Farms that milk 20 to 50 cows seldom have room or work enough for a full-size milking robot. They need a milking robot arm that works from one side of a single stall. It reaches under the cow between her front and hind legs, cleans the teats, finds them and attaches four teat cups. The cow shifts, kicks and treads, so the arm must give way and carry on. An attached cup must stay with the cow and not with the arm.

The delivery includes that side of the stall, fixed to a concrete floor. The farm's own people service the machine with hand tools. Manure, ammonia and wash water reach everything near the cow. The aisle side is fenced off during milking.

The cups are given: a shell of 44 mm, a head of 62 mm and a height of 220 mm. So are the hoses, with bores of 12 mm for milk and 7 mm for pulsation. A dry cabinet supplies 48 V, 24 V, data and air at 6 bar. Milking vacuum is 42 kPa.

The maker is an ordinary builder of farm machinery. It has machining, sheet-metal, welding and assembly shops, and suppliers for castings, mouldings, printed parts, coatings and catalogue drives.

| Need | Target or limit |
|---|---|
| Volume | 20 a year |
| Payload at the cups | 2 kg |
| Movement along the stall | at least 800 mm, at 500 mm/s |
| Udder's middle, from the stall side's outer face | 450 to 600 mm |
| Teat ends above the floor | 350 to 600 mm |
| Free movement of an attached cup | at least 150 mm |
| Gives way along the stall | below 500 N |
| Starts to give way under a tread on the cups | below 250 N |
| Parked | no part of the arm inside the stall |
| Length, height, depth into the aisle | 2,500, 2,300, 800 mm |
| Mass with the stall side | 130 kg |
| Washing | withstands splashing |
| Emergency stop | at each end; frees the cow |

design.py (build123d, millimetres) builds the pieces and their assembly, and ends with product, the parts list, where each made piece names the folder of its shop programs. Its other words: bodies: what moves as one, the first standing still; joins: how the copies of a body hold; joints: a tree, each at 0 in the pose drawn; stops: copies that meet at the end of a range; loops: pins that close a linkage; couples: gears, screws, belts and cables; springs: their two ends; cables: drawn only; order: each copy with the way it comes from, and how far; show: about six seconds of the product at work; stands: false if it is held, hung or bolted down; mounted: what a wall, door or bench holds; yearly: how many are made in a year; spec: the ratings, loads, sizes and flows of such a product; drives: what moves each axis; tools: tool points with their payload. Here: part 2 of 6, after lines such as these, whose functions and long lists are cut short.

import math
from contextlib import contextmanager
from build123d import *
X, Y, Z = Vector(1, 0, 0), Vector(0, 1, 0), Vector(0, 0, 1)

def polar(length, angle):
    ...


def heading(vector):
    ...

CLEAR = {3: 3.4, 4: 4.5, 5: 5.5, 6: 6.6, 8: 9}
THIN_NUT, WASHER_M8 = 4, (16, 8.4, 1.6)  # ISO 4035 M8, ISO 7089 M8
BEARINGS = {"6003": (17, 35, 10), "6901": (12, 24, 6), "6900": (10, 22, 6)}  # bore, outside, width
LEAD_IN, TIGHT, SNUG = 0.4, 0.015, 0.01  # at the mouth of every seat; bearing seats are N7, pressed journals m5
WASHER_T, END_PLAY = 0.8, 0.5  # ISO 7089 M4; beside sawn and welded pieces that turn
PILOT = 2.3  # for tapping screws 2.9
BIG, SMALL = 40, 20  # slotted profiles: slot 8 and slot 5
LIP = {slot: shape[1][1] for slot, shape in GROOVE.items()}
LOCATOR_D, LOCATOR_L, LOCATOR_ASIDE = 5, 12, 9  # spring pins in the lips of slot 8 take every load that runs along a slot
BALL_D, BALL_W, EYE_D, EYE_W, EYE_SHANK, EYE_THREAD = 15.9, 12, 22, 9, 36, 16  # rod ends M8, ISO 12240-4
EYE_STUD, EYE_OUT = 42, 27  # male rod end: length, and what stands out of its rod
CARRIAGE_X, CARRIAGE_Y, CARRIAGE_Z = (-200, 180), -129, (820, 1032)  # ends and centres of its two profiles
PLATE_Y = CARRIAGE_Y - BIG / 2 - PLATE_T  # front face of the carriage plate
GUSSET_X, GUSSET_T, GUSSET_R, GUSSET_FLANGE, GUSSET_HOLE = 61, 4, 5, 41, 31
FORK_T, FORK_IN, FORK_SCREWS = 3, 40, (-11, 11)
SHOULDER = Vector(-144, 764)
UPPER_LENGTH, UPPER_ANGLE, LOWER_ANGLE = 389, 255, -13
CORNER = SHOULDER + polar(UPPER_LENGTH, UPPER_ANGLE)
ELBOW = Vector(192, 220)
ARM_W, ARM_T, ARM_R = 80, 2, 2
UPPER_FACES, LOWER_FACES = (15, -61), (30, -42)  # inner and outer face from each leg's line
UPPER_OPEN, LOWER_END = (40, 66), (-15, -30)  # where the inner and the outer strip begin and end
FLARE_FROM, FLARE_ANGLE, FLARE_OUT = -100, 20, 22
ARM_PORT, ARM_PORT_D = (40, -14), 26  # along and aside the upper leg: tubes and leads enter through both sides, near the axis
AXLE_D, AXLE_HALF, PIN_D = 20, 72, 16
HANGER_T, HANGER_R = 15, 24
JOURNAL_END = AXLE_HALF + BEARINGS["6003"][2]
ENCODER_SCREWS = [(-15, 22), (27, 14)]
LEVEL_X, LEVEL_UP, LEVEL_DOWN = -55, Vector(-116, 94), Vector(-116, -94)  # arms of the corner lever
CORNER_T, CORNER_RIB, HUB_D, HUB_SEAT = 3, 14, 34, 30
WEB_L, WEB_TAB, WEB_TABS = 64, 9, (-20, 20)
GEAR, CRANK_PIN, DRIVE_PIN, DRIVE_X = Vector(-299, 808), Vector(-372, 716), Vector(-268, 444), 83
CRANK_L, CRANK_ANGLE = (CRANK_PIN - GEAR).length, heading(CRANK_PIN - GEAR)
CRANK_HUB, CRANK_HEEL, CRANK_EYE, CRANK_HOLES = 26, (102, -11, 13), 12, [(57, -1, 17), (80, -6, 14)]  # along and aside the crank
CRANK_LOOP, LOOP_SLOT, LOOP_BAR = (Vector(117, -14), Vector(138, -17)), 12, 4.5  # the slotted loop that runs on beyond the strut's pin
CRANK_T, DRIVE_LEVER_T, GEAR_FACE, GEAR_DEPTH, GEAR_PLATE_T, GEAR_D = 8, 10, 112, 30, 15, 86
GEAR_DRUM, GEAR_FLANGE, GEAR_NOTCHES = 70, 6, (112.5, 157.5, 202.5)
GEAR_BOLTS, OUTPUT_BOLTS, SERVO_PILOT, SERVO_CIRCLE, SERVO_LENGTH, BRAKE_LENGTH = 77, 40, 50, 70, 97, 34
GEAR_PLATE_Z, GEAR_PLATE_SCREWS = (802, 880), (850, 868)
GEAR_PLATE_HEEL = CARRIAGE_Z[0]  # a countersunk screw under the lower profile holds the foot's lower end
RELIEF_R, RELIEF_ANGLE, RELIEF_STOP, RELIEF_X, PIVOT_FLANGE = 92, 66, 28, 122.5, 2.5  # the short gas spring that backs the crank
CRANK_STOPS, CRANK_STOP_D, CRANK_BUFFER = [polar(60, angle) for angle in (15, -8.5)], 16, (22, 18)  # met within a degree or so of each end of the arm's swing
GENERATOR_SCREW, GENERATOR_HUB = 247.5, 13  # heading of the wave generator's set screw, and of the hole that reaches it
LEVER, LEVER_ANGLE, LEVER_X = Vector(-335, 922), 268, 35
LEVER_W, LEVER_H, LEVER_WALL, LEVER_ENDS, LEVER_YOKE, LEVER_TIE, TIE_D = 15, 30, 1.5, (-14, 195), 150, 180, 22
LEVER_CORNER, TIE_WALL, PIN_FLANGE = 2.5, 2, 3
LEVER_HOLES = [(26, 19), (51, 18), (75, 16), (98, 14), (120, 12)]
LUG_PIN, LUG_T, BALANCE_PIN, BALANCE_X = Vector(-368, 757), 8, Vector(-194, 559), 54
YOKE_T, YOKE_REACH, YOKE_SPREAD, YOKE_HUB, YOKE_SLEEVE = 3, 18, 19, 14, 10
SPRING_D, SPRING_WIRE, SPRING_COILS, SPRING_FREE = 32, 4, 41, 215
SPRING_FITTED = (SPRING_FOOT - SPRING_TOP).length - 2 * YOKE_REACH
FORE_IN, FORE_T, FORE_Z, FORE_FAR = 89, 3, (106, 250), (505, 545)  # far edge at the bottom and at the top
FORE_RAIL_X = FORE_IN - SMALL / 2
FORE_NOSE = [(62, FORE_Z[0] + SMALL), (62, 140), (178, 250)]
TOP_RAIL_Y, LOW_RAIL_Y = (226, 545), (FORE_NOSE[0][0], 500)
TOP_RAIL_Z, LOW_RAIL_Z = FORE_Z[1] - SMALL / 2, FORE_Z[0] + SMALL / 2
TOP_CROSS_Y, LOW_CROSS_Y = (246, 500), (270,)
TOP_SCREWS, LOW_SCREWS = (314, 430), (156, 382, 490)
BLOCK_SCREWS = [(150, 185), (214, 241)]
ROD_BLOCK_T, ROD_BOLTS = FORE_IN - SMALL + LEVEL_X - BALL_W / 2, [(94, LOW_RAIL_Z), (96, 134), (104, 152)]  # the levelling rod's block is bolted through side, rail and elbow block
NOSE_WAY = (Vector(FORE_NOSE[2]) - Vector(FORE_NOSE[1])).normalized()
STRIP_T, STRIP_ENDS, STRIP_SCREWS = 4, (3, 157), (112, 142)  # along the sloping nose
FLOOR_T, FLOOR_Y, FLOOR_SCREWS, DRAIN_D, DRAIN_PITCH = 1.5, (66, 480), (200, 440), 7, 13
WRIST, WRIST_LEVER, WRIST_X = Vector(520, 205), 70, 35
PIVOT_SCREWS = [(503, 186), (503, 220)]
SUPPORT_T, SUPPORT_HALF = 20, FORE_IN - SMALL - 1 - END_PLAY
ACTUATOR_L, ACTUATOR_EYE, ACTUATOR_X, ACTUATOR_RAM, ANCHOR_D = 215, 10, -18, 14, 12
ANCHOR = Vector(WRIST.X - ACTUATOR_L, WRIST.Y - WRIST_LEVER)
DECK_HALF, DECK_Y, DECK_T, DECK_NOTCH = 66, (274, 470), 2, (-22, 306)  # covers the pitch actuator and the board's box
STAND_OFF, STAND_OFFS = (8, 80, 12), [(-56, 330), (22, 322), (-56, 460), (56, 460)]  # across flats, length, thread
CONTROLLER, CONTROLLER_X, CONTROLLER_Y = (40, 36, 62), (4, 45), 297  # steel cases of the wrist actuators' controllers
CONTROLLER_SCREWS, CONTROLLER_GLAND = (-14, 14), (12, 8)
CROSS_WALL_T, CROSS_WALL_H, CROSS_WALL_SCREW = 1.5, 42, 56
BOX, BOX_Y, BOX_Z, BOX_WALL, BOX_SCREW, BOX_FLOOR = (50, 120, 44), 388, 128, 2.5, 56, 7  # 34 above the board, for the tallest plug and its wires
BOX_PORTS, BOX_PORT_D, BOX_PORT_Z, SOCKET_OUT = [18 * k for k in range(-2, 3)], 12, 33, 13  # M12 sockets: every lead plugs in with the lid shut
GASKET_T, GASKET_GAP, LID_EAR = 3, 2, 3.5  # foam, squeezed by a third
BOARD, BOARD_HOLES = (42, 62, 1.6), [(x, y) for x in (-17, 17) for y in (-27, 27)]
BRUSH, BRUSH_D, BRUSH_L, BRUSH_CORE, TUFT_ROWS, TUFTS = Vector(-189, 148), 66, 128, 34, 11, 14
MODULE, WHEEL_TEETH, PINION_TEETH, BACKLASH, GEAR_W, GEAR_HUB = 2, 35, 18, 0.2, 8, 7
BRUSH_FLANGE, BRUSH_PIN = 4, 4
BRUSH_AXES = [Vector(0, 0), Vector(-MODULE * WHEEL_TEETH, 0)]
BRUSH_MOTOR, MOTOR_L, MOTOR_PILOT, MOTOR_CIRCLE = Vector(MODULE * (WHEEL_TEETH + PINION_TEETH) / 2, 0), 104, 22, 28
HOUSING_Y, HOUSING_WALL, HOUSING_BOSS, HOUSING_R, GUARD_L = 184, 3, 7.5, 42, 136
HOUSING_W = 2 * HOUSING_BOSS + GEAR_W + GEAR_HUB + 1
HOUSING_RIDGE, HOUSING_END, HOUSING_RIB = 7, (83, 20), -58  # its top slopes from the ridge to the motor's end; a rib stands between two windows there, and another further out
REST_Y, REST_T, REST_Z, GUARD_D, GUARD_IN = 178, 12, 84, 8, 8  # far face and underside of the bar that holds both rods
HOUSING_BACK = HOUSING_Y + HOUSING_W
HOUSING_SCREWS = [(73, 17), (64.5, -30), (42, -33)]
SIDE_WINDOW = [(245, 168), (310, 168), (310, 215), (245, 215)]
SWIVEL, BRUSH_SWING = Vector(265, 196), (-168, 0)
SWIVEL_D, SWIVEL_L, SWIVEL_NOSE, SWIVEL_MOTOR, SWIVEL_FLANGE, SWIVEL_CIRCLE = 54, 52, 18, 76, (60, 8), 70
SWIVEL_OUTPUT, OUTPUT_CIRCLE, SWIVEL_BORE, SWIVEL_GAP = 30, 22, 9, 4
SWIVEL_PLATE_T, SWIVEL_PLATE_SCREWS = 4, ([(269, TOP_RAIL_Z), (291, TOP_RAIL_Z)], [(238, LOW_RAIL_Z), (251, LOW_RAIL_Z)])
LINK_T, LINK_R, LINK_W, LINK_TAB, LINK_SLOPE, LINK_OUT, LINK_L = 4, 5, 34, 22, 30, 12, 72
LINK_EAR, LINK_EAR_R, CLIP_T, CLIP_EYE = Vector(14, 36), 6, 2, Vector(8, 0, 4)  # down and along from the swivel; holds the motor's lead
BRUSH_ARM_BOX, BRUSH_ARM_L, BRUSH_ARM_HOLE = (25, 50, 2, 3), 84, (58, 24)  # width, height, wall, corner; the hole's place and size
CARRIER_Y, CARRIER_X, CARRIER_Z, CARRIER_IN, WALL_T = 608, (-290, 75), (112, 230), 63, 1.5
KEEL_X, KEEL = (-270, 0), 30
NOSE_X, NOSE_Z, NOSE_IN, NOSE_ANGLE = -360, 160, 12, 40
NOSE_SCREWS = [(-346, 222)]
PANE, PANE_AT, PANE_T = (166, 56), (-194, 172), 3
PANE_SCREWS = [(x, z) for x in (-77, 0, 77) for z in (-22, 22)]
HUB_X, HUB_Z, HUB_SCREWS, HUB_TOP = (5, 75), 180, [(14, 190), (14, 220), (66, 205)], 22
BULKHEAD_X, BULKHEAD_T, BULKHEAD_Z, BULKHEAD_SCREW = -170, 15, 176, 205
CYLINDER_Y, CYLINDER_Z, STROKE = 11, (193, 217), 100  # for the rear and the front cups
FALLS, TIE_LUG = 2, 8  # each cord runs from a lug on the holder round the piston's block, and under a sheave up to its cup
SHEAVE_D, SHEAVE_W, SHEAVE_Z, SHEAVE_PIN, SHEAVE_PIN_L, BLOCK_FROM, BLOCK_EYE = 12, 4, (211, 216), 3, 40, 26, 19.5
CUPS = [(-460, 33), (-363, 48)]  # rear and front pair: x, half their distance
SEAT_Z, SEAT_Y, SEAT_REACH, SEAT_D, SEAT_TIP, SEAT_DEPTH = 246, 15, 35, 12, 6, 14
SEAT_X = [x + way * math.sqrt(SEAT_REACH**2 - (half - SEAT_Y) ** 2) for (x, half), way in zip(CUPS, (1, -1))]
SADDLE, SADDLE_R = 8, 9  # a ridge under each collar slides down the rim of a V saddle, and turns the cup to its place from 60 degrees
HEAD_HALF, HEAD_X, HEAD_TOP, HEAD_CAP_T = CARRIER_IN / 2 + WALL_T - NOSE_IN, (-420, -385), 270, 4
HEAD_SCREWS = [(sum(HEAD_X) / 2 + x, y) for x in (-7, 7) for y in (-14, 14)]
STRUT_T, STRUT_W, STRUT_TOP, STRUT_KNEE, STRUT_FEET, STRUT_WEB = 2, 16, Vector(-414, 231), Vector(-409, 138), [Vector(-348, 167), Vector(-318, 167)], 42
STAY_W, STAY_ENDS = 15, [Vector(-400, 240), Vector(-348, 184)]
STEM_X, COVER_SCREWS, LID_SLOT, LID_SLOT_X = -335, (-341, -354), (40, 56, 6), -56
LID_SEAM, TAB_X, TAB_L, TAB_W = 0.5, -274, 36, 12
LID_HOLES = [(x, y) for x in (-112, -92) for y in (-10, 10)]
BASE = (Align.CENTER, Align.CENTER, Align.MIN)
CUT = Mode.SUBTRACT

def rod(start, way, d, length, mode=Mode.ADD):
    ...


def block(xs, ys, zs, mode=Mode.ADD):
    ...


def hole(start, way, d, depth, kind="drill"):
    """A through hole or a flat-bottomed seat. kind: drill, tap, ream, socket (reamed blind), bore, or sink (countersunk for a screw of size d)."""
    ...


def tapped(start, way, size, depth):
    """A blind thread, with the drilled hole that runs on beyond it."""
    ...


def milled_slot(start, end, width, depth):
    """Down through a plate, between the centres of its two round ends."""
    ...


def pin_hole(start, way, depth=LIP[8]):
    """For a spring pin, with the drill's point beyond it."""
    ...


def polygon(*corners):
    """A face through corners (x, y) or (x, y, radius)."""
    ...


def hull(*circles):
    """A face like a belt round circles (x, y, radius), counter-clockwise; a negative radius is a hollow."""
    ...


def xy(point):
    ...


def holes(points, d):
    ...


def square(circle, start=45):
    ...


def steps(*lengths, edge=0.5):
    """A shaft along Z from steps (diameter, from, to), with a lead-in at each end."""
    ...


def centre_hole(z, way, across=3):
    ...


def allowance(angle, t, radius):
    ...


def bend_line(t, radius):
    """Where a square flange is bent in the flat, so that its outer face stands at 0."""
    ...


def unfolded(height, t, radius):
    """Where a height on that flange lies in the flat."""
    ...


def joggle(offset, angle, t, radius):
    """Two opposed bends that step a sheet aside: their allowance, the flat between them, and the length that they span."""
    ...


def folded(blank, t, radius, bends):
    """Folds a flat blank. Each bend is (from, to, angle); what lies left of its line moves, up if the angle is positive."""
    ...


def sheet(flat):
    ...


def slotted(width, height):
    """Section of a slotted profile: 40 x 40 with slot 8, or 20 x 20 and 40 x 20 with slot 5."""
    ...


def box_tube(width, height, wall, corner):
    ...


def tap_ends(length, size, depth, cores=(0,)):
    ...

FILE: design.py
def hanger(way):
    """Hangs the shoulder bearing under the carriage; way is the side, with the seat opening outward."""
    top, middle, (_, seat, width) = CARRIAGE_Z[0] - BIG / 2 - SHOULDER.Y, way * (CARRIAGE_Y - SHOULDER.X), BEARINGS["6003"]
    ears = [(*screw, 6) for screw in ENCODER_SCREWS] if way > 0 else []
    with BuildPart() as part:
        extrude(hull((0, 0, HANGER_R), *ears[1:], (middle + BIG / 2, top, 0), (middle - BIG / 2, top, 0), *ears[:1]), HANGER_T)
        hole((0, 0, HANGER_T), -Z, seat - 5, HANGER_T)
        hole((0, 0, HANGER_T), -Z, seat - TIGHT, width, "bore")
        tapped((middle, top, HANGER_T / 2), -Y, 8, 17)
        for aside in (-LOCATOR_ASIDE, LOCATOR_ASIDE):
            pin_hole((middle + aside, top, HANGER_T / 2), -Y, LOCATOR_L - LIP[8])
        for x, y, _ in ears:
            hole((x, y, HANGER_T), -Z, 4, HANGER_T, "tap")
    return part.part


def make_head_hanger():
    return hanger(1)


def make_tail_hanger():
    return hanger(-1)


# ================================================================ shoulder drive
def make_gear_plate():
    back, t = PLATE_Y - GEAR.X, GEAR_PLATE_T
    low, high = (z - GEAR.Y for z in GEAR_PLATE_Z)
    with BuildPart() as plate:
        with BuildSketch():
            add(hull((0, 0, GEAR_D / 2), (back, low, 0), (back, high, 0)))
            holes([(98, 24)], 38)
            holes([xy(polar(GEAR_D / 2 + 3, angle)) for angle in GEAR_NOTCHES], t + 1)
        extrude(amount=t)
        hole((0, 0, t), -Z, SERVO_PILOT, t, "bore")
        for x, y in square(GEAR_BOLTS, 0):
            hole((x, y, t), -Z, CLEAR[5], t)
        for x, y in square(SERVO_CIRCLE):
            hole((x, y, t), -Z, 5, t, "tap")
        for post in CRANK_STOPS:
            hole(post + Z * t, -Z, CLEAR[8], t)
        hole(polar(GEAR_D / 2, GENERATOR_SCREW) + Z * t / 2, -polar(1, GENERATOR_SCREW), 8, (GEAR_D - SERVO_PILOT) / 2 + 1, "tap")
        for z in (GEAR_PLATE_HEEL, *GEAR_PLATE_SCREWS):
            tapped((back, z - GEAR.Y, t / 2), -X, 8, 17)
    return plate.part


def make_crank_stop():
    length = GEAR_DEPTH + DRIVE_LEVER_T + CRANK_T
    with BuildPart() as post:
        Cylinder(CRANK_STOP_D / 2, length, align=BASE)
        tapped((0, 0, 0), Z, 8, 18)
    return post.part


def make_drive_lever():
    """Sits on the gear's output. The short gas spring presses the crank against its dowel."""
    arm = polar(RELIEF_R, RELIEF_ANGLE)
    with BuildPart() as lever:
        extrude(hull((0, 0, GEAR_DRUM / 2), (RELIEF_STOP, 0, 11), (*xy(arm), 10)), DRIVE_LEVER_T)
        for x, y in square(OUTPUT_BOLTS):
            hole((x, y, 0), Z, 5, DRIVE_LEVER_T, "sink")
        for size, point in ((8, Vector()), (6, arm)):
            hole(point, Z, size, DRIVE_LEVER_T, "tap")
        hole(X * RELIEF_STOP, Z, 10, DRIVE_LEVER_T, "ream")
    return lever.part


def make_crank():
    with BuildPart() as crank:
        with BuildSketch():
            add(hull((0, 0, CRANK_HUB), CRANK_HEEL, (CRANK_L, 0, CRANK_EYE)))
            add(hull(*((*xy(end), LOOP_SLOT / 2 + LOOP_BAR) for end in CRANK_LOOP)))
            add(hull((RELIEF_STOP, -0.4, 5.4), (*xy(polar(RELIEF_STOP, -12)), 5.5)), mode=CUT)  # lets the crank give way by 12 degrees
        extrude(amount=CRANK_T)
        milled_slot(*(end + Z * CRANK_T for end in CRANK_LOOP), LOOP_SLOT, CRANK_T)
        for x, y, d in CRANK_HOLES:
            hole((x, y, CRANK_T), -Z, d, CRANK_T)
        hole((0, 0, CRANK_T), -Z, 16, CRANK_T, "ream")
        hole((RELIEF_R, 0, CRANK_T), -Z, 6, CRANK_T, "tap")
        hole((CRANK_L, 0, CRANK_T), -Z, 8, CRANK_T, "tap")
    return crank.part


def make_crank_pivot():
    with BuildPart() as pivot:
        steps((15.95, 0, CRANK_T + 0.4), (26, CRANK_T + 0.4, CRANK_T + PIVOT_FLANGE))
        hole((0, 0, 0), Z, 8.5, CRANK_T + PIVOT_FLANGE)
    return pivot.part


# ================================================================ weight balance
def make_balance_lever():
    with BuildPart() as lever:
        extrude(Plane.XY.offset(LEVER_ENDS[0]) * box_tube(LEVER_W, LEVER_H, LEVER_WALL, LEVER_CORNER), LEVER_ENDS[1] - LEVER_ENDS[0])
        hole((-LEVER_W / 2, 0, 0), X, 12, LEVER_W, "ream")
        for z, d in [*LEVER_HOLES, (LEVER_YOKE, YOKE_SLEEVE + 0.3), (LEVER_TIE, TIE_D + 0.25)]:
            hole((-LEVER_W / 2, 0, z), X, d, LEVER_W)
    return lever.part


def make_lever_tie():
    with BuildPart() as tie:
        with BuildSketch():
            Circle(TIE_D / 2)
            Circle(TIE_D / 2 - TIE_WALL, mode=CUT)
        extrude(amount=2 * LEVER_X + LUG_T + 2)
    return tie.part


def make_lever_lug():
    reach = (LUG_PIN - LEVER - polar(LEVER_TIE, LEVER_ANGLE)).length
    with BuildPart() as lug:
        with BuildSketch():
            add(hull((0, 0, 17), (reach, 0, 11)))
            holes([(0, 0)], TIE_D + 0.3)
        extrude(amount=LUG_T)
        hole((reach, 0, 0), Z, 8, LUG_T, "tap")
    return lug.part


def make_lever_pin():
    tip = LEVER_X - LEVER_W - GUSSET_X - GUSSET_T
    with BuildPart() as pin:
        steps((9.95, tip, 0), (29, 0, PIN_FLANGE))
        centre_hole(tip, 1)
        for y in (-SMALL / 2, SMALL / 2):
            hole((0, y, PIN_FLANGE), -Z, CLEAR[4], PIN_FLANGE)
    return pin.part


def make_yoke():
    with BuildPart() as yoke:
        with BuildSketch():
            add(hull((0, 0, YOKE_HUB / 2 + 4), (YOKE_REACH, -YOKE_SPREAD, 6.5), (YOKE_REACH + 2, 0, -8), (YOKE_REACH, YOKE_SPREAD, 6.5)))
            holes([(0, 0)], YOKE_HUB + 0.2)
            holes([(YOKE_REACH, -YOKE_SPREAD), (YOKE_REACH, YOKE_SPREAD)], SPRING_WIRE + 1.5)
        extrude(amount=YOKE_T)
    return yoke.part


def make_yoke_hub():
    with BuildPart() as hub:
        steps((YOKE_HUB, 0, FORK_IN - 2 * END_PLAY))
        hole((0, 0, 0), Z, YOKE_SLEEVE + 0.15, FORK_IN - 2 * END_PLAY)
    return hub.part


def make_balance_spring():  # spring-hard wire 1.4310
    with BuildPart() as spring:
        Cylinder(SPRING_D / 2, SPRING_FITTED, align=BASE)
        Cylinder(SPRING_D / 2 - SPRING_WIRE, SPRING_FITTED, align=BASE, mode=CUT)
    return spring.part


def link_rod(d, length):
    """Takes a male rod end at each end; length is from eye to eye."""
    with BuildPart() as link:
        Cylinder(d / 2, length - 2 * EYE_OUT, align=BASE)
        tap_ends(length - 2 * EYE_OUT, 8, 20)
    return link.part


def make_balance_rod():
    return link_rod(12, (BALANCE_PIN - LUG_PIN).length)


def make_level_rod():
    return link_rod(12, (ELBOW - CORNER).length)


# ================================================================ upper arm; its flats run along the lower leg, from the elbow
def on_arm(point):
    return (point - ELBOW).rotate(Axis.Z, -LOWER_ANGLE)


def on_upper(along, aside):
    return on_arm(SHOULDER + polar(along, UPPER_ANGLE) + polar(aside, UPPER_ANGLE + 90))


def arm_knee(face):
    """Where the inner (0) or outer (1) faces of the two legs meet, and how far that is from the strip's upper end."""
    start, down = on_upper(UPPER_OPEN[face], UPPER_FACES[face]), polar(1, UPPER_ANGLE - LOWER_ANGLE)
    length = (LOWER_FACES[face] - start.Y) / down.Y
    return start + down * length, length


ARM_BEND = 360 + LOWER_ANGLE - UPPER_ANGLE
FLARE_BEND, FLARE_FLAT, FLARE_SPAN = joggle(FLARE_OUT, FLARE_ANGLE, ARM_T, ARM_R)


def flat_arm_side(way):
    more = 2 * FLARE_BEND + FLARE_FLAT - FLARE_SPAN  # what the flare takes up
    top, bottom = LOWER_FACES
    with BuildSketch() as blank:
        add(polygon((*xy(arm_knee(1)[0]), ARM_R + ARM_T), (LOWER_END[1] + more, bottom, 10), (more + 22, -16, 16), (more + 22, top, 22), (*xy(arm_knee(0)[0]), ARM_R),
                    (*xy(on_upper(-20, UPPER_FACES[0])), 15), (*xy(on_upper(-20, -16)), 16), (*xy(on_upper(UPPER_OPEN[1] - 4, UPPER_FACES[1])), 6)))
        holes([(more, 0), xy(on_arm(SHOULDER))], AXLE_D + 0.2)
        holes([xy(on_arm(point)) for point in (CORNER, DRIVE_PIN, BALANCE_PIN)], PIN_D + 0.2)
        holes([xy(on_upper(*ARM_PORT))], ARM_PORT_D)
    lines = (FLARE_FROM + FLARE_BEND / 2, FLARE_FROM + 1.5 * FLARE_BEND + FLARE_FLAT)
    return blank.sketch, ARM_T, ARM_R, [((x, top), (x, bottom), way * angle) for x, angle in zip(lines, (FLARE_ANGLE, -FLARE_ANGLE))]


def make_arm_head_side():
    return sheet(flat_arm_side(1))


def make_arm_tail_side():
    return sheet(flat_arm_side(-1))


def flat_arm_strip(face):
    """The inner (0) or outer (1) wall of both legs, between the two sides."""
    knee, upper = arm_knee(face)
    width, half = allowance(ARM_BEND, ARM_T, ARM_R), ARM_W / 2 - ARM_T
    setback = (ARM_R + face * ARM_T) * math.tan(math.radians(ARM_BEND / 2))
    line, lean = knee.X + setback - width / 2, math.tan(math.radians(FLARE_ANGLE / 2))
    start, flare = line - width / 2 - (upper - setback), FLARE_FROM + (ARM_R + ARM_T) * lean + 0.1
    edge = [(start, half), (flare, half), (flare + FLARE_OUT / math.tan(math.radians(FLARE_ANGLE)), half + FLARE_OUT), (LOWER_END[face] - 3, half + FLARE_OUT)]
    notch = [(LOWER_END[face] - 3, 34, 3), (LOWER_END[face] - 24, 28, 6)] if face == 0 else []  # the tubes' way out
    with BuildSketch() as blank:
        add(polygon(*((x, -y, *radius) for x, y, *radius in edge + notch), *reversed(edge + notch)))
        if face == 1:
            with Locations((line - 42, 0)):
                RectangleRounded(52, 50, 6, mode=CUT)  # for drawing the tubes round the knee
            holes([(line - 12, y) for y in (-30, 30)], CLEAR[4])
    return blank.sketch, ARM_T, ARM_R, [((line, -half), (line, half), ARM_BEND)]


def make_arm_inner_strip():
    return sheet(flat_arm_strip(0))


def make_arm_outer_strip():
    return sheet(flat_arm_strip(1))


def make_axle():
    journal = BEARINGS["6003"][0]
    with BuildPart() as axle:
        steps((journal, -JOURNAL_END, -AXLE_HALF), (AXLE_D, -AXLE_HALF, AXLE_HALF), (journal, AXLE_HALF, JOURNAL_END))
        for way in (-1, 1):
            tapped((0, 0, way * JOURNAL_END), Z * -way, 6, 13)
    return axle.part


def arm_pin(end):
    with BuildPart() as pin:
        steps((PIN_D, -ARM_W / 2, end))
        tapped((0, 0, end), -Z, 8, 16)
    return pin.part


def make_drive_pin():
    return arm_pin(DRIVE_X - BALL_W / 2)


def make_balance_pin():
    return arm_pin(BALANCE_X - BALL_W / 2)


CORNER_GAP = BALL_W + 2 * WASHER_M8[2]  # lets the rod's lock nut pass between the plates when a tread folds the forearm
HUB_L = CORNER_GAP + 2 * CORNER_T


def make_corner_pin():
    start, end = -LEVEL_X - HUB_L / 2, -LEVEL_X + HUB_L / 2
    with BuildPart() as pin:
        steps((PIN_D, -ARM_W / 2, start), (BEARINGS["6901"][0], start, end))
        tapped((0, 0, end), -Z, 6, 13)
    return pin.part


def end_washer(d, screw=6):
    with BuildPart() as washer:
        with BuildSketch():
            Circle(d / 2)
            holes([(0, 0)], CLEAR[screw])
        extrude(amount=2)
    return washer.part


def make_axle_washer():
    return end_washer(22)


def make_pin_washer():
    return end_washer(15)


# ================================================================ corner lever
CORNER_TIPS = [Vector(), LEVEL_UP, LEVEL_DOWN]
CORNER_WEBS = [((a + b) / 2 + (b - a).normalized() * shift, heading(b - a)) for a, b, shift in zip(CORNER_TIPS, CORNER_TIPS[1:] + CORNER_TIPS[:1], (4, 0, -4))]


def make_corner_plate():
    spread = math.radians(180 - heading(LEVEL_UP))
    side = LEVEL_UP.X + CORNER_RIB / 2
    apex = -CORNER_RIB / 2 / math.sin(spread)
    half = (apex - side) * math.tan(spread)
    with BuildPart() as plate:
        with BuildSketch():
            for a, b in zip(CORNER_TIPS, CORNER_TIPS[1:] + CORNER_TIPS[:1]):
                add(hull((*xy(a), CORNER_RIB / 2), (*xy(b), CORNER_RIB / 2)))
            for tip in CORNER_TIPS[1:]:
                add(hull((0, 0, HUB_D / 2 + 3), (*xy(tip * 0.3), CORNER_RIB / 2)))
                add(hull((*xy(tip), 10), (*xy(tip * 0.8), CORNER_RIB / 2)))
            add(polygon(*(xy(tip) for tip in CORNER_TIPS)))
            add(polygon((apex, 0, 30), (side, half, 6), (side, -half, 6)), mode=CUT)
            holes([xy(tip) for tip in CORNER_TIPS[1:]], 8.3)
            with Locations(*(Location(middle + polar(along, angle), angle) for middle, angle in CORNER_WEBS for along in WEB_TABS)):
                Rectangle(WEB_TAB + 0.3, CORNER_T + 0.3, mode=CUT)
        extrude(amount=CORNER_T)
        hole((0, 0, CORNER_T), -Z, HUB_SEAT, CORNER_T, "bore")
    return plate.part

def make_corner_web():
    with BuildPart() as web:
        with BuildSketch():
            Rectangle(WEB_L, CORNER_GAP)
            with Locations(*((x, 0) for x in WEB_TABS)):
                Rectangle(WEB_TAB, HUB_L)
        extrude(amount=CORNER_T)
    return web.part


def make_corner_hub():
    with BuildPart() as hub:
        steps((HUB_SEAT + 0.03, 0, CORNER_T), (HUB_D, CORNER_T, HUB_L - CORNER_T), (HUB_SEAT + 0.03, HUB_L - CORNER_T, HUB_L))
        _, seat, width = BEARINGS["6901"]
        hole((0, 0, HUB_L), -Z, seat - 2, HUB_L)
        for z, way in ((HUB_L, -Z), (0, Z)):
            hole((0, 0, z), way, seat - TIGHT, width, "bore")
    return hub.part


# ================================================================ forearm; its plates are drawn from the elbow
def from_elbow(point):
    return point[0] - ELBOW.X, point[1] - ELBOW.Y


CROSS_AT = [(y, TOP_RAIL_Z) for y in TOP_CROSS_Y] + [(y, LOW_RAIL_Z) for y in LOW_CROSS_Y]
RAIL_SCREWS = [(y, TOP_RAIL_Z) for y in TOP_SCREWS] + [(y, LOW_RAIL_Z) for y in LOW_SCREWS]
BOX_SCREWS = [(BOX_Y + y, BOX_Z + BOX[2] / 3) for y in (-BOX_SCREW, BOX_SCREW)]


def forearm_side(*extra, window=()):
    corners = [(FORE_NOSE[0][0], FORE_Z[0]), (FORE_FAR[0], FORE_Z[0]), (FORE_FAR[1], FORE_Z[1]), *reversed(FORE_NOSE[1:])]
    with BuildPart() as plate:
        with BuildSketch():
            add(polygon(*((*from_elbow(corner), 3) for corner in corners)))
            for points, size in ((RAIL_SCREWS + BLOCK_SCREWS + PIVOT_SCREWS, CLEAR[4]), (CROSS_AT + ROD_BOLTS, CLEAR[5]), ([xy(ANCHOR)], CLEAR[6]), *extra):
                holes([from_elbow(point) for point in points], size)
            if window:
                add(polygon(*((*from_elbow(corner), 3) for corner in window)), mode=CUT)
        extrude(amount=FORE_T)
    return plate.part


def make_forearm_head_side():
    return forearm_side((BOX_SCREWS, CLEAR[3]))


def make_forearm_tail_side():
    return forearm_side(window=SIDE_WINDOW)


def elbow_block(way):
    """Holds an elbow bearing; way is the side, with the seat opening outward."""
    seat, depth = BEARINGS["6003"][1], FORE_IN - AXLE_HALF
    corners = [from_elbow(corner) for corner in (*FORE_NOSE, (TOP_RAIL_Y[0], FORE_Z[1]), (TOP_RAIL_Y[0], 205), (119, FORE_NOSE[0][1]))]
    with BuildPart() as part:
        extrude(polygon(*((way * x, y, 2) for x, y in corners)), SMALL)
        hole((0, 0, SMALL), -Z, seat - 5, SMALL)
        hole((0, 0, SMALL), -Z, seat - TIGHT, depth, "bore")
        for x, y in map(from_elbow, BLOCK_SCREWS):
            tapped((way * x, y, SMALL), -Z, 4, 11)
        for along in STRIP_SCREWS:
            x, y = from_elbow(xy(Vector(FORE_NOSE[1]) + NOSE_WAY * along))
            tapped((way * x, y, SMALL / 2), (way * NOSE_WAY.Y, -NOSE_WAY.X, 0), 5, 9)
        for x, y in map(from_elbow, ROD_BOLTS[1:]):
            hole((way * x, y, SMALL), -Z, CLEAR[5], SMALL)
    return part.part


def make_head_elbow_block():
    return elbow_block(1)


def make_tail_elbow_block():
    return elbow_block(-1)


def make_rod_block():
    """Inside the tail side's nose; takes the end of the levelling rod."""
    (nose, top), low, t = FORE_NOSE[1], FORE_Z[0], ROD_BLOCK_T
    far, high = (size + 8 for size in ROD_BOLTS[2])
    with BuildPart() as part:
        extrude(polygon(*((*from_elbow(corner), 2) for corner in ((nose, low), (far, low), (far, high), (far - 16, high), (far - 24, top), (nose, top)))), t)
        hole(LEVEL_DOWN + Z * t, -Z, 8, t, "tap")
        for x, y in map(from_elbow, ROD_BOLTS):
            hole((x, y, t), -Z, 5, t, "tap")
    return part.part


def make_nose_strip():
    with BuildPart() as strip:
        extrude(polygon(*((x, y * SMALL / 2, 1) for x, y in zip(STRIP_ENDS + STRIP_ENDS[::-1], (-1, -1, 1, 1)))), STRIP_T)
        for x in STRIP_SCREWS:
            hole((x, 0, STRIP_T), -Z, 5, STRIP_T, "sink")
    return strip.part


def make_forearm_floor():
    near, far = FLOOR_Y
    with BuildPart() as floor:
        with BuildSketch():
            add(polygon((-FORE_IN, near, 3), (FORE_IN, near, 3), (FORE_IN, far, 3), (-FORE_IN, far, 3)))
            holes([(way * FORE_RAIL_X, y) for way in (-1, 1) for y in FLOOR_SCREWS] + STAND_OFFS, CLEAR[4])
            holes([(way * FORE_RAIL_X, REST_Y - REST_T / 2) for way in (-1, 1)], CLEAR[5])
            holes([(DRAIN_PITCH * (k + row % 2 / 2 - 4.75), near + 8 + (DRAIN_PITCH - 2) * row) for row in range(6) for k in range(10)], DRAIN_D)
        extrude(amount=FLOOR_T)
    return floor.part


def make_forearm_deck():
    (near, far), half, (x, y) = DECK_Y, DECK_HALF, DECK_NOTCH
    with BuildPart() as deck:
        with BuildSketch():
            add(polygon((x, near, 3), (half, near, 3), (half, far, 3), (-half, far, 3), (-half, y, 3), (x, y, 3)))
            holes(STAND_OFFS + [(middle + aside, CONTROLLER_Y) for middle in CONTROLLER_X for aside in CONTROLLER_SCREWS], CLEAR[4])
            holes([(middle, CONTROLLER_Y) for middle in CONTROLLER_X], CONTROLLER_GLAND[0] + 4)  # passes a plug
        extrude(amount=DECK_T)
    return deck.part


def flat_cross_wall():
    """Hangs under the far cross profile and shields the forearm's inside from the wrist."""
    t, half = CROSS_WALL_T, FORE_IN - SMALL - 1
    line, edge, flange = bend_line(t, t), unfolded(CROSS_WALL_H, t, t), SMALL - 3
    with BuildSketch() as blank:
        add(polygon((edge, -half, 4), (flange, -half, 2), (flange, half, 2), (edge, half, 4)))
        holes([(SMALL / 2, -CROSS_WALL_SCREW), (SMALL / 2, CROSS_WALL_SCREW)], CLEAR[4])
    return blank.sketch, t, t, [((line, -half), (line, half), 90)]


def make_cross_wall():
    return sheet(flat_cross_wall())


def make_swivel_plate():
    """Between the tail side's rails, behind its window; drawn from the swivel's axis."""
    near, far, cross = SWIVEL.X - SWIVEL_FLANGE[0] / 2 - 4, SWIVEL.X + SWIVEL_FLANGE[0] / 2 + 4, LOW_CROSS_Y[0] - SMALL / 2 - 2
    low, high, under = FORE_Z[0] + 2, FORE_Z[1] - 2, FORE_Z[1] - SMALL - 2
    corners = [(near, low), (cross, low), (cross, low + SMALL + 2), (far, SWIVEL.Y - 36), (far, high), (cross, high), (cross, under), (near, under)]
    with BuildPart() as plate:
        with BuildSketch():
            add(polygon(*((*xy(Vector(corner) - SWIVEL), 3) for corner in corners)))
            holes([(0, 0)], SWIVEL_D + 0.4)
            holes(square(SWIVEL_CIRCLE) + [xy(Vector(p) - SWIVEL) for row in SWIVEL_PLATE_SCREWS for p in row], CLEAR[4])
        extrude(amount=SWIVEL_PLATE_T)
    return plate.part


def forearm_rail(ends, crossings, upright=()):
    with BuildPart() as rail:
        extrude(slotted(SMALL, SMALL), ends[1] - ends[0])
        for y in crossings:
            hole((-SMALL / 2, 0, y - ends[0]), X, 5.2, SMALL)
        for y in upright:
            hole((0, -SMALL / 2, y - ends[0]), Y, 5.2, SMALL)
    return rail.part


def make_forearm_top_rail():
    return forearm_rail(TOP_RAIL_Y, TOP_CROSS_Y)


def make_forearm_low_rail():
    return forearm_rail(LOW_RAIL_Y, [ROD_BOLTS[0][0], *LOW_CROSS_Y], [REST_Y - REST_T / 2])


def make_forearm_cross():
    with BuildPart() as cross:
        extrude(slotted(SMALL, SMALL), 2 * (FORE_IN - SMALL))
        tap_ends(2 * (FORE_IN - SMALL), 5, 15)
    return cross.part


def anchor_bar(length):
    with BuildPart() as bar:
        Cylinder(ANCHOR_D / 2, length, align=BASE)
        tap_ends(length, 6, 13)
    return bar.part


def make_forearm_anchor():
    return anchor_bar(2 * FORE_IN)


def make_carrier_anchor():
    return anchor_bar(CARRIER_IN)


ANCHOR_SPACERS = {"tail": FORE_IN + ACTUATOR_X, "head": FORE_IN - ACTUATOR_X, "carrier": CARRIER_IN / 2}  # from the wall to the actuator's middle
SPACER_D, SPACER_WALL = 16, 1.5


def anchor_spacer(place):
    with BuildPart() as spacer:
        with BuildSketch():
            Circle(SPACER_D / 2)
            Circle(SPACER_D / 2 - SPACER_WALL, mode=CUT)
        extrude(amount=ANCHOR_SPACERS[place] - ACTUATOR_EYE / 2 - END_PLAY)
    return spacer.part


def make_tail_spacer():
    return anchor_spacer("tail")


def make_head_spacer():
    return anchor_spacer("head")


def make_carrier_spacer():
    return anchor_spacer("carrier")


def make_pivot_block():
    with BuildPart() as part:
        extrude(polygon((-25, -27, 3), (4, -27, 3), (18, 23, 3), (-25, 23, 3)), SMALL)
        hole((0, 0, SMALL), -Z, 12, SMALL, "ream")
        for y, z in PIVOT_SCREWS:
            hole((y - WRIST.X, z - WRIST.Y, SMALL), -Z, 4, SMALL, "tap")
    return part.part


def make_wrist_support():
    """Turns in the forearm about x, and bears the axle of the second pivot."""
    half, edge, low, t = SUPPORT_HALF, ACTUATOR_X + 6, -WRIST_LEVER - 15, SUPPORT_T
    with BuildPart() as support:
        extrude(polygon((-half, -17, 3), (edge, -17, 9), (edge, low, 4), (WRIST_X + 18, low, 8), (WRIST_X + 18, -17, 9), (half, -17, 3), (half, 17, 3), (-half, 17, 3)), t)
        hole((WRIST_X, 0, 0), Z, 16, t, "ream")
        hole((WRIST_X, -WRIST_LEVER, 0), Z, 16, t, "ream")
        hole((WRIST_X - 8, -WRIST_LEVER / 2, t), -Z, 22, t)
        tapped((edge, -WRIST_LEVER, t / 2), X, 6, 13)
        for way in (-1, 1):
            hole((way * half, 0, t / 2), X * -way, 10, 15, "socket")
    return support.part


CARRIER_NEAR = CARRIER_Y - CARRIER_IN / 2  # inner face of the near wall
SUPPORT_FAR = WRIST.X + SUPPORT_T / 2
RAM_JOURNAL = [CARRIER_Y + way * (ACTUATOR_EYE / 2 + END_PLAY) for way in (-1, 1)]  # the roll ram's eye turns between a shoulder and a screwed washer


def make_wrist_axle():
    collar = CARRIER_NEAR - 1 - SUPPORT_FAR
    with BuildPart() as axle:
        steps((16.03, -SUPPORT_T, 0), (24, 0, collar), (15.95, collar, collar + CARRIER_IN + 2.2))
        tapped((0, 0, -SUPPORT_T), Z, 6, 13)
        tapped((0, 0, collar + CARRIER_IN + 2.2), -Z, 6, 13)
    return axle.part


def make_wrist_pin():
    shoulder, tip = (y - SUPPORT_FAR for y in RAM_JOURNAL)
    with BuildPart() as pin:
        steps((16.03, -SUPPORT_T, 0), (20, 0, shoulder), (7.95, shoulder, tip))
        tapped((0, 0, -SUPPORT_T), Z, 6, 13)
        tapped((0, 0, tip), -Z, 4, 8)
    return pin.part


BOX_ROOM = (BOX[0] - 2 * BOX_WALL, BOX[1] - 28)


def make_board_box():
    (w, length, h), wall = BOX, BOX_WALL
    with BuildPart() as box:
        with BuildSketch():
            RectangleRounded(w, length, 3)
        extrude(amount=h)
        with BuildSketch(Plane.XY.offset(wall)):
            RectangleRounded(*BOX_ROOM, 2)
        extrude(amount=h, mode=CUT)
        for x, y in BOARD_HOLES:
            rod((x, y, 0), Z, 7, BOX_FLOOR + 3)
            rod((x, y, 1.5), Z, PILOT, h, CUT)
        for y in (-BOX_SCREW, BOX_SCREW):
            rod((0, y, h), -Z, PILOT, 10, CUT)
            rod((w / 2, y, h / 3), -X, PILOT, 10, CUT)
        for y in BOX_PORTS:
            rod((-w / 2, y, BOX_PORT_Z), X, BOX_PORT_D + 0.3, wall, CUT)
    return box.part


def make_board_lid():
    """Its two ears land on the box and set the gasket's squeeze."""
    half, ear = BOX[0] / 2, BOX_ROOM[1] / 2 + BOX_WALL + 0.5
    with BuildPart() as lid:
        with BuildSketch():
            RectangleRounded(*BOX[:2], 3)
            holes([(0, -BOX_SCREW), (0, BOX_SCREW)], CLEAR[3])
        extrude(amount=LID_EAR)
        block((-half, half), (3.5 - BOX_SCREW, BOX_SCREW - 3.5), (LID_EAR, GASKET_GAP + 5))
        block((-half, half), (-ear, ear), (0, GASKET_GAP), CUT)
    return lid.part


def make_arm_board():
    with BuildPart() as board:
        with BuildSketch():
            Rectangle(*BOARD[:2])
            holes(BOARD_HOLES, 3.2)
        extrude(amount=BOARD[2])
    return board.part


# ================================================================ brush unit
GUARDS = [BRUSH + axis - Y * (HOUSING_R + GUARD_D / 2) for axis in BRUSH_AXES]


def housing_outline(inset=0):
    (end, eaves), top, outer = HOUSING_END, HOUSING_R - inset, BRUSH_AXES[1]
    with BuildSketch() as outline:
        add(polygon((outer.X, -top), (end - inset, -top, 5 - inset), (end - inset, eaves - inset, 5 - inset), (HOUSING_RIDGE, top, 8), (outer.X, top)))
        with Locations(outer):
            Circle(top)
    return outline.sketch


def make_brush_frame():
    """From its back face. Both gears slide in through the outer window, and the pinion through the back; the bearings go in from outside, against shoulders."""
    width, wall, (_, seat, ring) = HOUSING_W, HOUSING_WALL, BEARINGS["6900"]
    outer, inside = BRUSH_AXES[1].X, (wall, width - wall)
    with BuildPart() as frame:
        extrude(housing_outline(), width)
        extrude(Plane.XY.offset(wall) * housing_outline(wall), width - 2 * wall, mode=CUT)
        block((outer - HOUSING_R, outer - 4), (-HOUSING_R, HOUSING_R), inside, CUT)
        for window in ((outer - 4, HOUSING_RIB - 3), (HOUSING_RIB + 3, HOUSING_RIDGE - 3), (HOUSING_RIDGE + 3, HOUSING_SCREWS[0][0] - 7)):
            block(window, (0, HOUSING_R), inside, CUT)
        for x, y in HOUSING_SCREWS:
            extrude(hull((x, y, 4.5), (x + 4, y - 2, 4.5) if y > 0 else (x, 5.5 - HOUSING_R, 4.5)), width)
            rod((x, y, 0), Z, CLEAR[4], width, CUT)
        for centre in BRUSH_AXES:
            for face, inward in ((centre, Z), (centre + Z * width, -Z)):
                rod(face, inward, seat + 12, HOUSING_BOSS)
                rod(face, inward, seat - 3, HOUSING_BOSS, CUT)
                hole(face, inward, seat - TIGHT, ring, "bore")
        rod(BRUSH_MOTOR, Z, MODULE * (PINION_TEETH + 2) + 1, wall, CUT)
        rod(BRUSH_MOTOR + Z * width, -Z, MOTOR_PILOT + 0.2, wall, CUT)
        for point in square(MOTOR_CIRCLE):
            rod(BRUSH_MOTOR + Vector(*point, width), -Z, CLEAR[3], wall, CUT)
    return frame.part


LINK_BEND, LINK_FLAT, LINK_SPAN = joggle(LINK_OUT, LINK_SLOPE, LINK_T, LINK_R)


def flat_brush_link():
    """Down from the swivel's axis, and cranked outward to the boxed arm."""
    half, end = LINK_W / 2, LINK_L + 2 * LINK_BEND + LINK_FLAT - LINK_SPAN
    with BuildSketch() as blank:
        add(polygon((-half, -half, 4), (end, -half, 3), (end, half, 3), (-half, half, 4)))
        add(hull((0, 0, LINK_EAR_R), (*xy(LINK_EAR), LINK_EAR_R)))
    first, second = LINK_TAB + LINK_BEND / 2, LINK_TAB + 1.5 * LINK_BEND + LINK_FLAT
    return blank.sketch, LINK_T, LINK_R, [((x, half), (x, -half), angle) for x, angle in ((first, LINK_SLOPE), (second, -LINK_SLOPE))]


def make_brush_link():
    with BuildPart() as link:
        add(folded(*flat_brush_link()))
        hole((0, 0, 0), Z, SWIVEL_BORE, LINK_T)
        for x, y in square(OUTPUT_CIRCLE):
            hole((x, y, LINK_T), -Z, 4, LINK_T, "sink")
        hole(LINK_EAR, Z, 4, LINK_T, "tap")
    return link.part


def make_brush_flange():
    """Welded over the boxed arm's end; bears the gear housing and shuts its back."""
    with BuildPart() as flange:
        extrude(polygon((28, -HOUSING_R - 4, 4), (HOUSING_END[0], -HOUSING_R - 4, 4), (HOUSING_END[0], 23, 6), (28, 23, 4)), LINK_T)
        for x, y in HOUSING_SCREWS:
            hole((x, y, LINK_T), -Z, 4, LINK_T, "tap")
    return flange.part


def make_brush_arm():
    (width, _, wall, _), (along, d) = BRUSH_ARM_BOX, BRUSH_ARM_HOLE
    with BuildPart() as arm:
        extrude(box_tube(*BRUSH_ARM_BOX), BRUSH_ARM_L)
        hole((-width / 2, 0, along), X, d, wall)
    return arm.part


def make_brush_arm_cap():
    """Lies inside the tube's edge by half a wall, for a corner weld."""
    width, height, wall, corner = BRUSH_ARM_BOX
    with BuildPart() as cap:
        with BuildSketch():
            RectangleRounded(width - wall, height - wall, corner - wall / 2)
        extrude(amount=wall)
    return cap.part


def involute_gear(teeth):
    pitch = MODULE * teeth / 2
    base, root, tip = pitch * math.cos(math.radians(20)), pitch - 1.25 * MODULE, pitch + MODULE

    def involute(radius):
        angle = math.acos(min(base / radius, 1))
        return math.tan(angle) - angle

    def half_tooth(radius):
        return math.degrees((math.pi * MODULE - 2 * BACKLASH) / 4 / pitch + involute(pitch) - involute(radius))

    radii, edges = [root + (tip - root) * k / 5 for k in range(6)], []
    for middle in (360 * k / teeth for k in range(teeth)):
        rising, falling = ([polar(r, middle + way * half_tooth(r)) for r in radii] for way in (-1, 1))
        edges += [Edge.make_spline(rising), Edge.make_three_point_arc(rising[-1], polar(tip, middle), falling[-1]), Edge.make_spline(falling[::-1]),
                  Edge.make_three_point_arc(falling[0], polar(root, middle + 180 / teeth), polar(root, middle + 360 / teeth - half_tooth(root)))]
    return Face(Wire(edges))


GEAR_HUB_D, GEAR_PIN_Z = 18, GEAR_W + GEAR_HUB / 2


def make_brush_gear():
    with BuildPart() as gear:
        extrude(involute_gear(WHEEL_TEETH), GEAR_W, dir=Z)
        rod((0, 0, GEAR_W), Z, GEAR_HUB_D, GEAR_HUB)
        hole((0, 0, GEAR_W + GEAR_HUB), -Z, 10.03, GEAR_W + GEAR_HUB, "ream")
        hole((0, GEAR_HUB_D / 2, GEAR_PIN_Z), -Y, 3, GEAR_HUB_D)
    return gear.part


def make_brush_pinion():
    with BuildPart() as gear:
        extrude(involute_gear(PINION_TEETH), GEAR_W, dir=Z)
        rod((0, 0, GEAR_W), Z, GEAR_HUB_D, GEAR_HUB)
        hole((0, 0, GEAR_W + GEAR_HUB), -Z, 8.03, GEAR_W + GEAR_HUB, "ream")
        hole((0, GEAR_HUB_D / 2, GEAR_PIN_Z), -Y, 4, GEAR_HUB_D / 2 - 3, "tap")
    return gear.part


GEAR_BACK = HOUSING_Y + HOUSING_BOSS + 0.5 + GEAR_HUB + GEAR_W
SPINDLE_COLLAR = 4


def make_brush_spindle():
    """From the housing's front face toward the brush's end."""
    end = SPINDLE_COLLAR + BRUSH_L + BRUSH_FLANGE - 0.5
    with BuildPart() as spindle:
        steps((BEARINGS["6900"][0] + SNUG, HOUSING_Y - HOUSING_BACK, 0), (13, 0, SPINDLE_COLLAR), (9.95, SPINDLE_COLLAR, end))
        tapped((0, 0, end), -Z, 5, 14)
        centre_hole(end, -1, 6)
        for z in (HOUSING_Y - GEAR_BACK + GEAR_PIN_Z, SPINDLE_COLLAR + BRUSH_PIN):
            hole((0, 5, z), -Y, 3, 10)
    return spindle.part


def make_brush_cap():
    return end_washer(20, 5)


def make_guard_rod():
    """The parked housing lies on its inner end, so that a tread passes by the swivel's gear. It stays behind when the brushes swing up to the teats."""
    length = GUARD_L + GUARD_IN
    with BuildPart() as guard:
        Cylinder(GUARD_D / 2, length, align=BASE)
        tapped((0, 0, length), -Z, 4, 12)
    return guard.part


def make_brush_rest():
    """Runs under the forearm, and out under the parked brushes."""
    top, (inner, outer) = FORE_Z[0] - FLOOR_T, GUARDS
    with BuildPart() as rest:
        extrude(polygon((outer.X - 10, outer.Y - 10, 4), (inner.X, REST_Z, 20), (FORE_IN, REST_Z, 3), (FORE_IN, top), (inner.X + 30, top, 10),
                        (inner.X + 10, inner.Y + 8, 6), (outer.X - 10, outer.Y + 8, 6)), REST_T)
        for centre in GUARDS:
            hole(centre + Z * REST_T, -Z, GUARD_D, REST_T, "ream")
        for centre, under in zip(GUARDS, (REST_Z, outer.Y - 12)):
            hole((centre.X, under, REST_T / 2), Y, 4, centre.Y - GUARD_D / 2 + 1 - under, "tap")
        for x in (-FORE_RAIL_X, FORE_RAIL_X):
            hole((x, top, REST_T / 2), -Y, CLEAR[5], top - REST_Z)
    return rest.part


# ================================================================ cup carrier; its walls are drawn from the second wrist axis
NOSE_BEND, NOSE_FLAT, NOSE_SPAN = joggle(NOSE_IN, NOSE_ANGLE, WALL_T, WALL_T)
ANCHOR_X = WRIST_X - ACTUATOR_L
NOSE_BOLTS, HEAD_BOLTS = [*STRUT_FEET, STAY_ENDS[1]], [STRUT_TOP, STAY_ENDS[0]]


def from_wrist(point):
    return point[0] - WRIST_X, point[1] - WRIST.Y


def flat_carrier_wall(way):
    """way: 1 for the far wall, which folds up toward the near one, and -1 for the near wall with its window."""
    more = 2 * NOSE_BEND + NOSE_FLAT - NOSE_SPAN
    (front, back), (low, top), step = CARRIER_X, CARRIER_Z, HUB_Z - 4
    corners = [(NOSE_X - more, NOSE_Z, 4), (front + 4, NOSE_Z, 2), (front + 4, low + 22, 4), (KEEL_X[0], low + 4, 2), (KEEL_X[0], low - 4, 2), (KEEL_X[0] + 18, low - KEEL, 4), (KEEL_X[1], low - KEEL, 4),
               (KEEL_X[1], step, 4), (back, step, 3), (back, top, 3), (NOSE_X - more, top, 3)]
    with BuildSketch() as blank:
        add(polygon(*((*from_wrist(corner), corner[2]) for corner in corners)))
        holes([(0, 0)], 27)
        holes([from_wrist(point) for point in (*HUB_SCREWS, (BULKHEAD_X - BULKHEAD_T / 2, BULKHEAD_SCREW))], CLEAR[4])
        holes([from_wrist((x - more, z)) for x, z in NOSE_SCREWS], CLEAR[3])
        holes([from_wrist((bolt.X - more, bolt.Y)) for bolt in NOSE_BOLTS], CLEAR[4])
        holes([from_wrist((ANCHOR_X, ANCHOR.Y))], CLEAR[6])
        with Locations(*(from_wrist((-326 - more, z)) for z in (182, 196, 210))):
            RectangleRounded(16, 10, 3, mode=CUT)
        if way < 0:
            with Locations(from_wrist(PANE_AT)):
                RectangleRounded(PANE[0] - 22, PANE[1] - 22, 5, mode=CUT)
                holes(PANE_SCREWS, CLEAR[4])
    first, second = front - NOSE_BEND / 2, front - 1.5 * NOSE_BEND - NOSE_FLAT
    bends = [((KEEL_X[1], low), (KEEL_X[0], low), 45), ((first, NOSE_Z), (first, top), NOSE_ANGLE), ((second, NOSE_Z), (second, top), -NOSE_ANGLE)]
    return blank.sketch, WALL_T, WALL_T, [(from_wrist(a), from_wrist(b), way * angle) for a, b, angle in bends]


def make_carrier_far_wall():
    return sheet(flat_carrier_wall(1))


def make_carrier_near_wall():
    return sheet(flat_carrier_wall(-1))


def make_carrier_lid():
    half, (start, end) = CARRIER_IN / 2 + WALL_T, (x - WRIST_X for x in CARRIER_X)
    with BuildPart() as lid:
        with BuildSketch():
            add(polygon((start + LID_SEAM, -half, 1), (end, -half, 2), (end, half, 2), (start + LID_SEAM, half, 1)))
            holes([(0, -HUB_TOP), (0, HUB_TOP), (BULKHEAD_X - BULKHEAD_T / 2 - WRIST_X, 0), (TAB_X - WRIST_X, 0)], CLEAR[4])
            holes([(x - WRIST_X, y) for x, y in LID_HOLES], CLEAR[3])
            with Locations((LID_SLOT_X - WRIST_X, 0)):
                RectangleRounded(*LID_SLOT, mode=CUT)  # tubes and the actuator's lead
        extrude(amount=WALL_T)
    return lid.part


def make_lid_tab():
    """Hooks the lid's free end under the nose cover."""
    with BuildPart() as tab:
        with BuildSketch():
            with Locations((TAB_W / 2 - TAB_L / 2, 0)):
                RectangleRounded(TAB_L, TAB_W, 3)
            Circle(CLEAR[4] / 2, mode=CUT)
        extrude(amount=WALL_T)
    return tab.part


def make_nose_cover():
    half = CARRIER_IN / 2 + WALL_T
    edge = [(CARRIER_X[0], half, 1), (CARRIER_X[0] - NOSE_SPAN, half - NOSE_IN, 3), (NOSE_X, half - NOSE_IN, 2)]
    with BuildPart() as cover:
        with BuildSketch():
            add(polygon(*((x - WRIST_X, way * y, radius) for way in (1, -1) for x, y, radius in edge[::way])))
            holes([(x - WRIST_X, 0) for x in COVER_SCREWS], CLEAR[3])
        extrude(amount=WALL_T)
    return cover.part


def make_window_pane():
    with BuildPart() as pane:
        with BuildSketch():
            RectangleRounded(*PANE, 6)
            holes(PANE_SCREWS, CLEAR[4])
        extrude(amount=PANE_T)
    return pane.part


def make_carrier_hub():
    (left, low), (right, top) = from_wrist((HUB_X[0], HUB_Z)), from_wrist((HUB_X[1], CARRIER_Z[1]))
    with BuildPart() as hub:
        block((left, right), (low, top), (0, CARRIER_IN))
        hole((0, 0, CARRIER_IN), -Z, 18, CARRIER_IN, "ream")
        for x, y in map(from_wrist, HUB_SCREWS):
            tapped((x, y, 0), Z, 4, 11)
            tapped((x, y, CARRIER_IN), -Z, 4, 11)
        for z in (-HUB_TOP, HUB_TOP):
            tapped((0, top, CARRIER_IN / 2 + z), -Y, 4, 11)
    return hub.part


def make_bulkhead():
    """Holds the four cord cylinders by their threaded noses, each set in thread locker with its ports toward the wall."""
    half, t, low, top = CARRIER_IN / 2, BULKHEAD_T, BULKHEAD_Z - BULKHEAD_SCREW, CARRIER_Z[1] - BULKHEAD_SCREW
    with BuildPart() as bulkhead:
        block((-half, half), (low, top), (0, t))
        for way in (-1, 1):
            for z in CYLINDER_Z:
                hole((way * CYLINDER_Y, z - BULKHEAD_SCREW, t), -Z, 16, t, "tap")
            tapped((way * half, 0, t / 2), X * -way, 4, 11)
        tapped((0, top, t / 2), -Y, 4, 11)
    return bulkhead.part


def make_nose_block():
    """Fills the nose between the walls, anchors the cords and lets them through; drawn from its inner face, on the nose's lower edge."""
    half, tip, top, foot = HEAD_HALF - WALL_T, NOSE_X - STEM_X, CARRIER_Z[1] - NOSE_Z, STRUT_FEET[1] - Vector(STEM_X, NOSE_Z)
    low, high = STAY_ENDS[1].Y + 6 - NOSE_Z, SHEAVE_Z[1] - NOSE_Z
    with BuildPart() as nose:
        extrude(Plane.XZ * polygon((tip, 0, 4), (foot.X + 7, 0, 2), (foot.X + 7, 2 * foot.Y, 2), (0, 2 * foot.Y, 2), (0, top), (tip, top)), half, both=True)
        for z in (level + SHEAVE_D / 2 - NOSE_Z for level in CYLINDER_Z):
            block((0, TIE_LUG), (-3, 3), (z - 5, z + 5))
            rod((TIE_LUG / 2, -3, z), Y, 3, 6, CUT)
        with BuildSketch(Plane.YZ):
            with Locations(*((way * (CYLINDER_Y + 1.5), (low + high) / 2) for way in (-1, 1))):
                RectangleRounded(9, high - low, 3)
        extrude(amount=tip, mode=CUT)
        for bolt in NOSE_BOLTS:
            rod((bolt.X - STEM_X, -half, bolt.Y - NOSE_Z), Y, CLEAR[4], 2 * half, CUT)
        for x, z in NOSE_SCREWS:
            for way in (-1, 1):
                rod((x - STEM_X, way * half, z - NOSE_Z), Y * -way, PILOT, 10, CUT)
        for x in COVER_SCREWS:
            rod((x - STEM_X, 0, top), -Z, PILOT, 10, CUT)
    return nose.part

def make_cup_head():
    """At each corner a cone and a V saddle for a cup's collar, with the cord's sheave beneath; drawn from the nose's tip, level with the saddles' rims."""
    half, floor, top = HEAD_HALF, -SADDLE - SEAT_DEPTH, HEAD_TOP - SEAT_Z
    seats, (rear, fore) = [x - NOSE_X for x in SEAT_X], (x - NOSE_X for x in HEAD_X)
    pins = [(x + SHEAVE_D / 2, z - SEAT_Z) for x, z in zip(seats, SHEAVE_Z)]
    with BuildPart() as head:
        with BuildSketch(Plane.XY.offset(floor - 1)):
            add(polygon((seats[0], -half), (seats[1], -half), (seats[1], half), (seats[0], half)))
            with Locations(*((x, 0) for x in seats)):
                SlotCenterToCenter(2 * SEAT_Y, 2 * (half - SEAT_Y), rotation=90)
        extrude(amount=1 - floor - SADDLE - 1)
        extrude(Plane.XY.offset(floor) * polygon((rear, -half, 4), (fore, -half, 4), (fore, half, 4), (rear, half, 4)), top - floor)
        extrude(polygon((rear + 3, -9, 3), (fore - 3, -9, 3), (fore - 3, 9, 3), (rear + 3, 9, 3)), top, mode=CUT)  # hollow under the cap
        for (x, z), reach in zip(pins, (pins[0][0] + 6, 0)):  # the front ears bear on the nose block, which takes the cords' pull
            extrude(Plane.XZ * polygon((x - 6, z - 5, 4), (reach, z - 5, 4), (reach, floor + 3), (x - 6, floor + 3)), half, both=True)
        for x, (cup, apart), (pin, z) in zip(seats, CUPS, pins):
            for y in (-SEAT_Y, SEAT_Y):
                to_cup = Location((x, y, 0), (0, 0, heading(Vector(cup - NOSE_X - x, math.copysign(apart, y) - y))))
                with Locations((x, y, -SADDLE - 4)):
                    Cone(half - SEAT_Y - 0.5, SADDLE_R, 3, align=BASE)
                rod((x, y, 0), -Z, 2 * SADDLE_R, SADDLE + 1)
                extrude(to_cup * (Plane.YZ * polygon((-SADDLE, 0), (0, -SADDLE), (SADDLE, 0))), SADDLE_R + 0.5, both=True, mode=CUT)
                rod((x, y, -SADDLE), Z, SEAT_D, SADDLE, CUT)
                with Locations((x, y, floor)):
                    Cone(SEAT_TIP / 2, SEAT_D / 2, SEAT_DEPTH, align=BASE, mode=CUT)
                rod((x, y, floor), -Z, SHEAVE_W, 2, CUT)  # grit falls right through
                block((pin - 12, pin + 12), (y - SHEAVE_W / 2 - 0.3, y + SHEAVE_W / 2 + 0.3), (z - 6, floor - 1), CUT)
            rod((pin, -half, z), Y, SHEAVE_PIN, 2 * half, CUT)
        for bolt in HEAD_BOLTS:
            rod((bolt.X - NOSE_X, -half, bolt.Y - SEAT_Z), Y, CLEAR[4], 2 * half, CUT)
        for x, y in HEAD_SCREWS:
            rod((x - NOSE_X, y, top), -Z, PILOT, 10, CUT)
    return head.part


def make_head_cap():
    middle = sum(HEAD_X) / 2
    with BuildPart() as cap:
        with BuildSketch():
            RectangleRounded(HEAD_X[1] - HEAD_X[0], 2 * HEAD_HALF, 4)
        extrude(amount=HEAD_CAP_T)
        fillet(cap.edges().group_by(Axis.Z)[-1], 1)
        for x, y in HEAD_SCREWS:
            rod((x - middle, y, 0), Z, CLEAR[3], HEAD_CAP_T, CUT)
    return cap.part


def make_cup_strut():
    """From its knee."""
    top, knee, *feet = (p - STRUT_KNEE for p in (STRUT_TOP, STRUT_KNEE, *STRUT_FEET))
    with BuildPart() as strut:
        with BuildSketch():
            for a, b in ((top, knee), (knee, feet[0]), feet):
                add(hull((*xy(a), STRUT_W / 2), (*xy(b), STRUT_W / 2)))
            add(polygon(xy(knee), *(xy(end.normalized() * STRUT_WEB) for end in (feet[0], top))))
            holes([xy(p) for p in (top, *feet)], CLEAR[4])
        extrude(amount=STRUT_T)
    return strut.part


def make_cup_stay():
    length = (STAY_ENDS[1] - STAY_ENDS[0]).length
    with BuildPart() as stay:
        with BuildSketch():
            add(hull((0, 0, STAY_W / 2), (length, 0, STAY_W / 2)))
            holes([(0, 0), (length, 0)], CLEAR[4])
        extrude(amount=STRUT_T)
    return stay.part
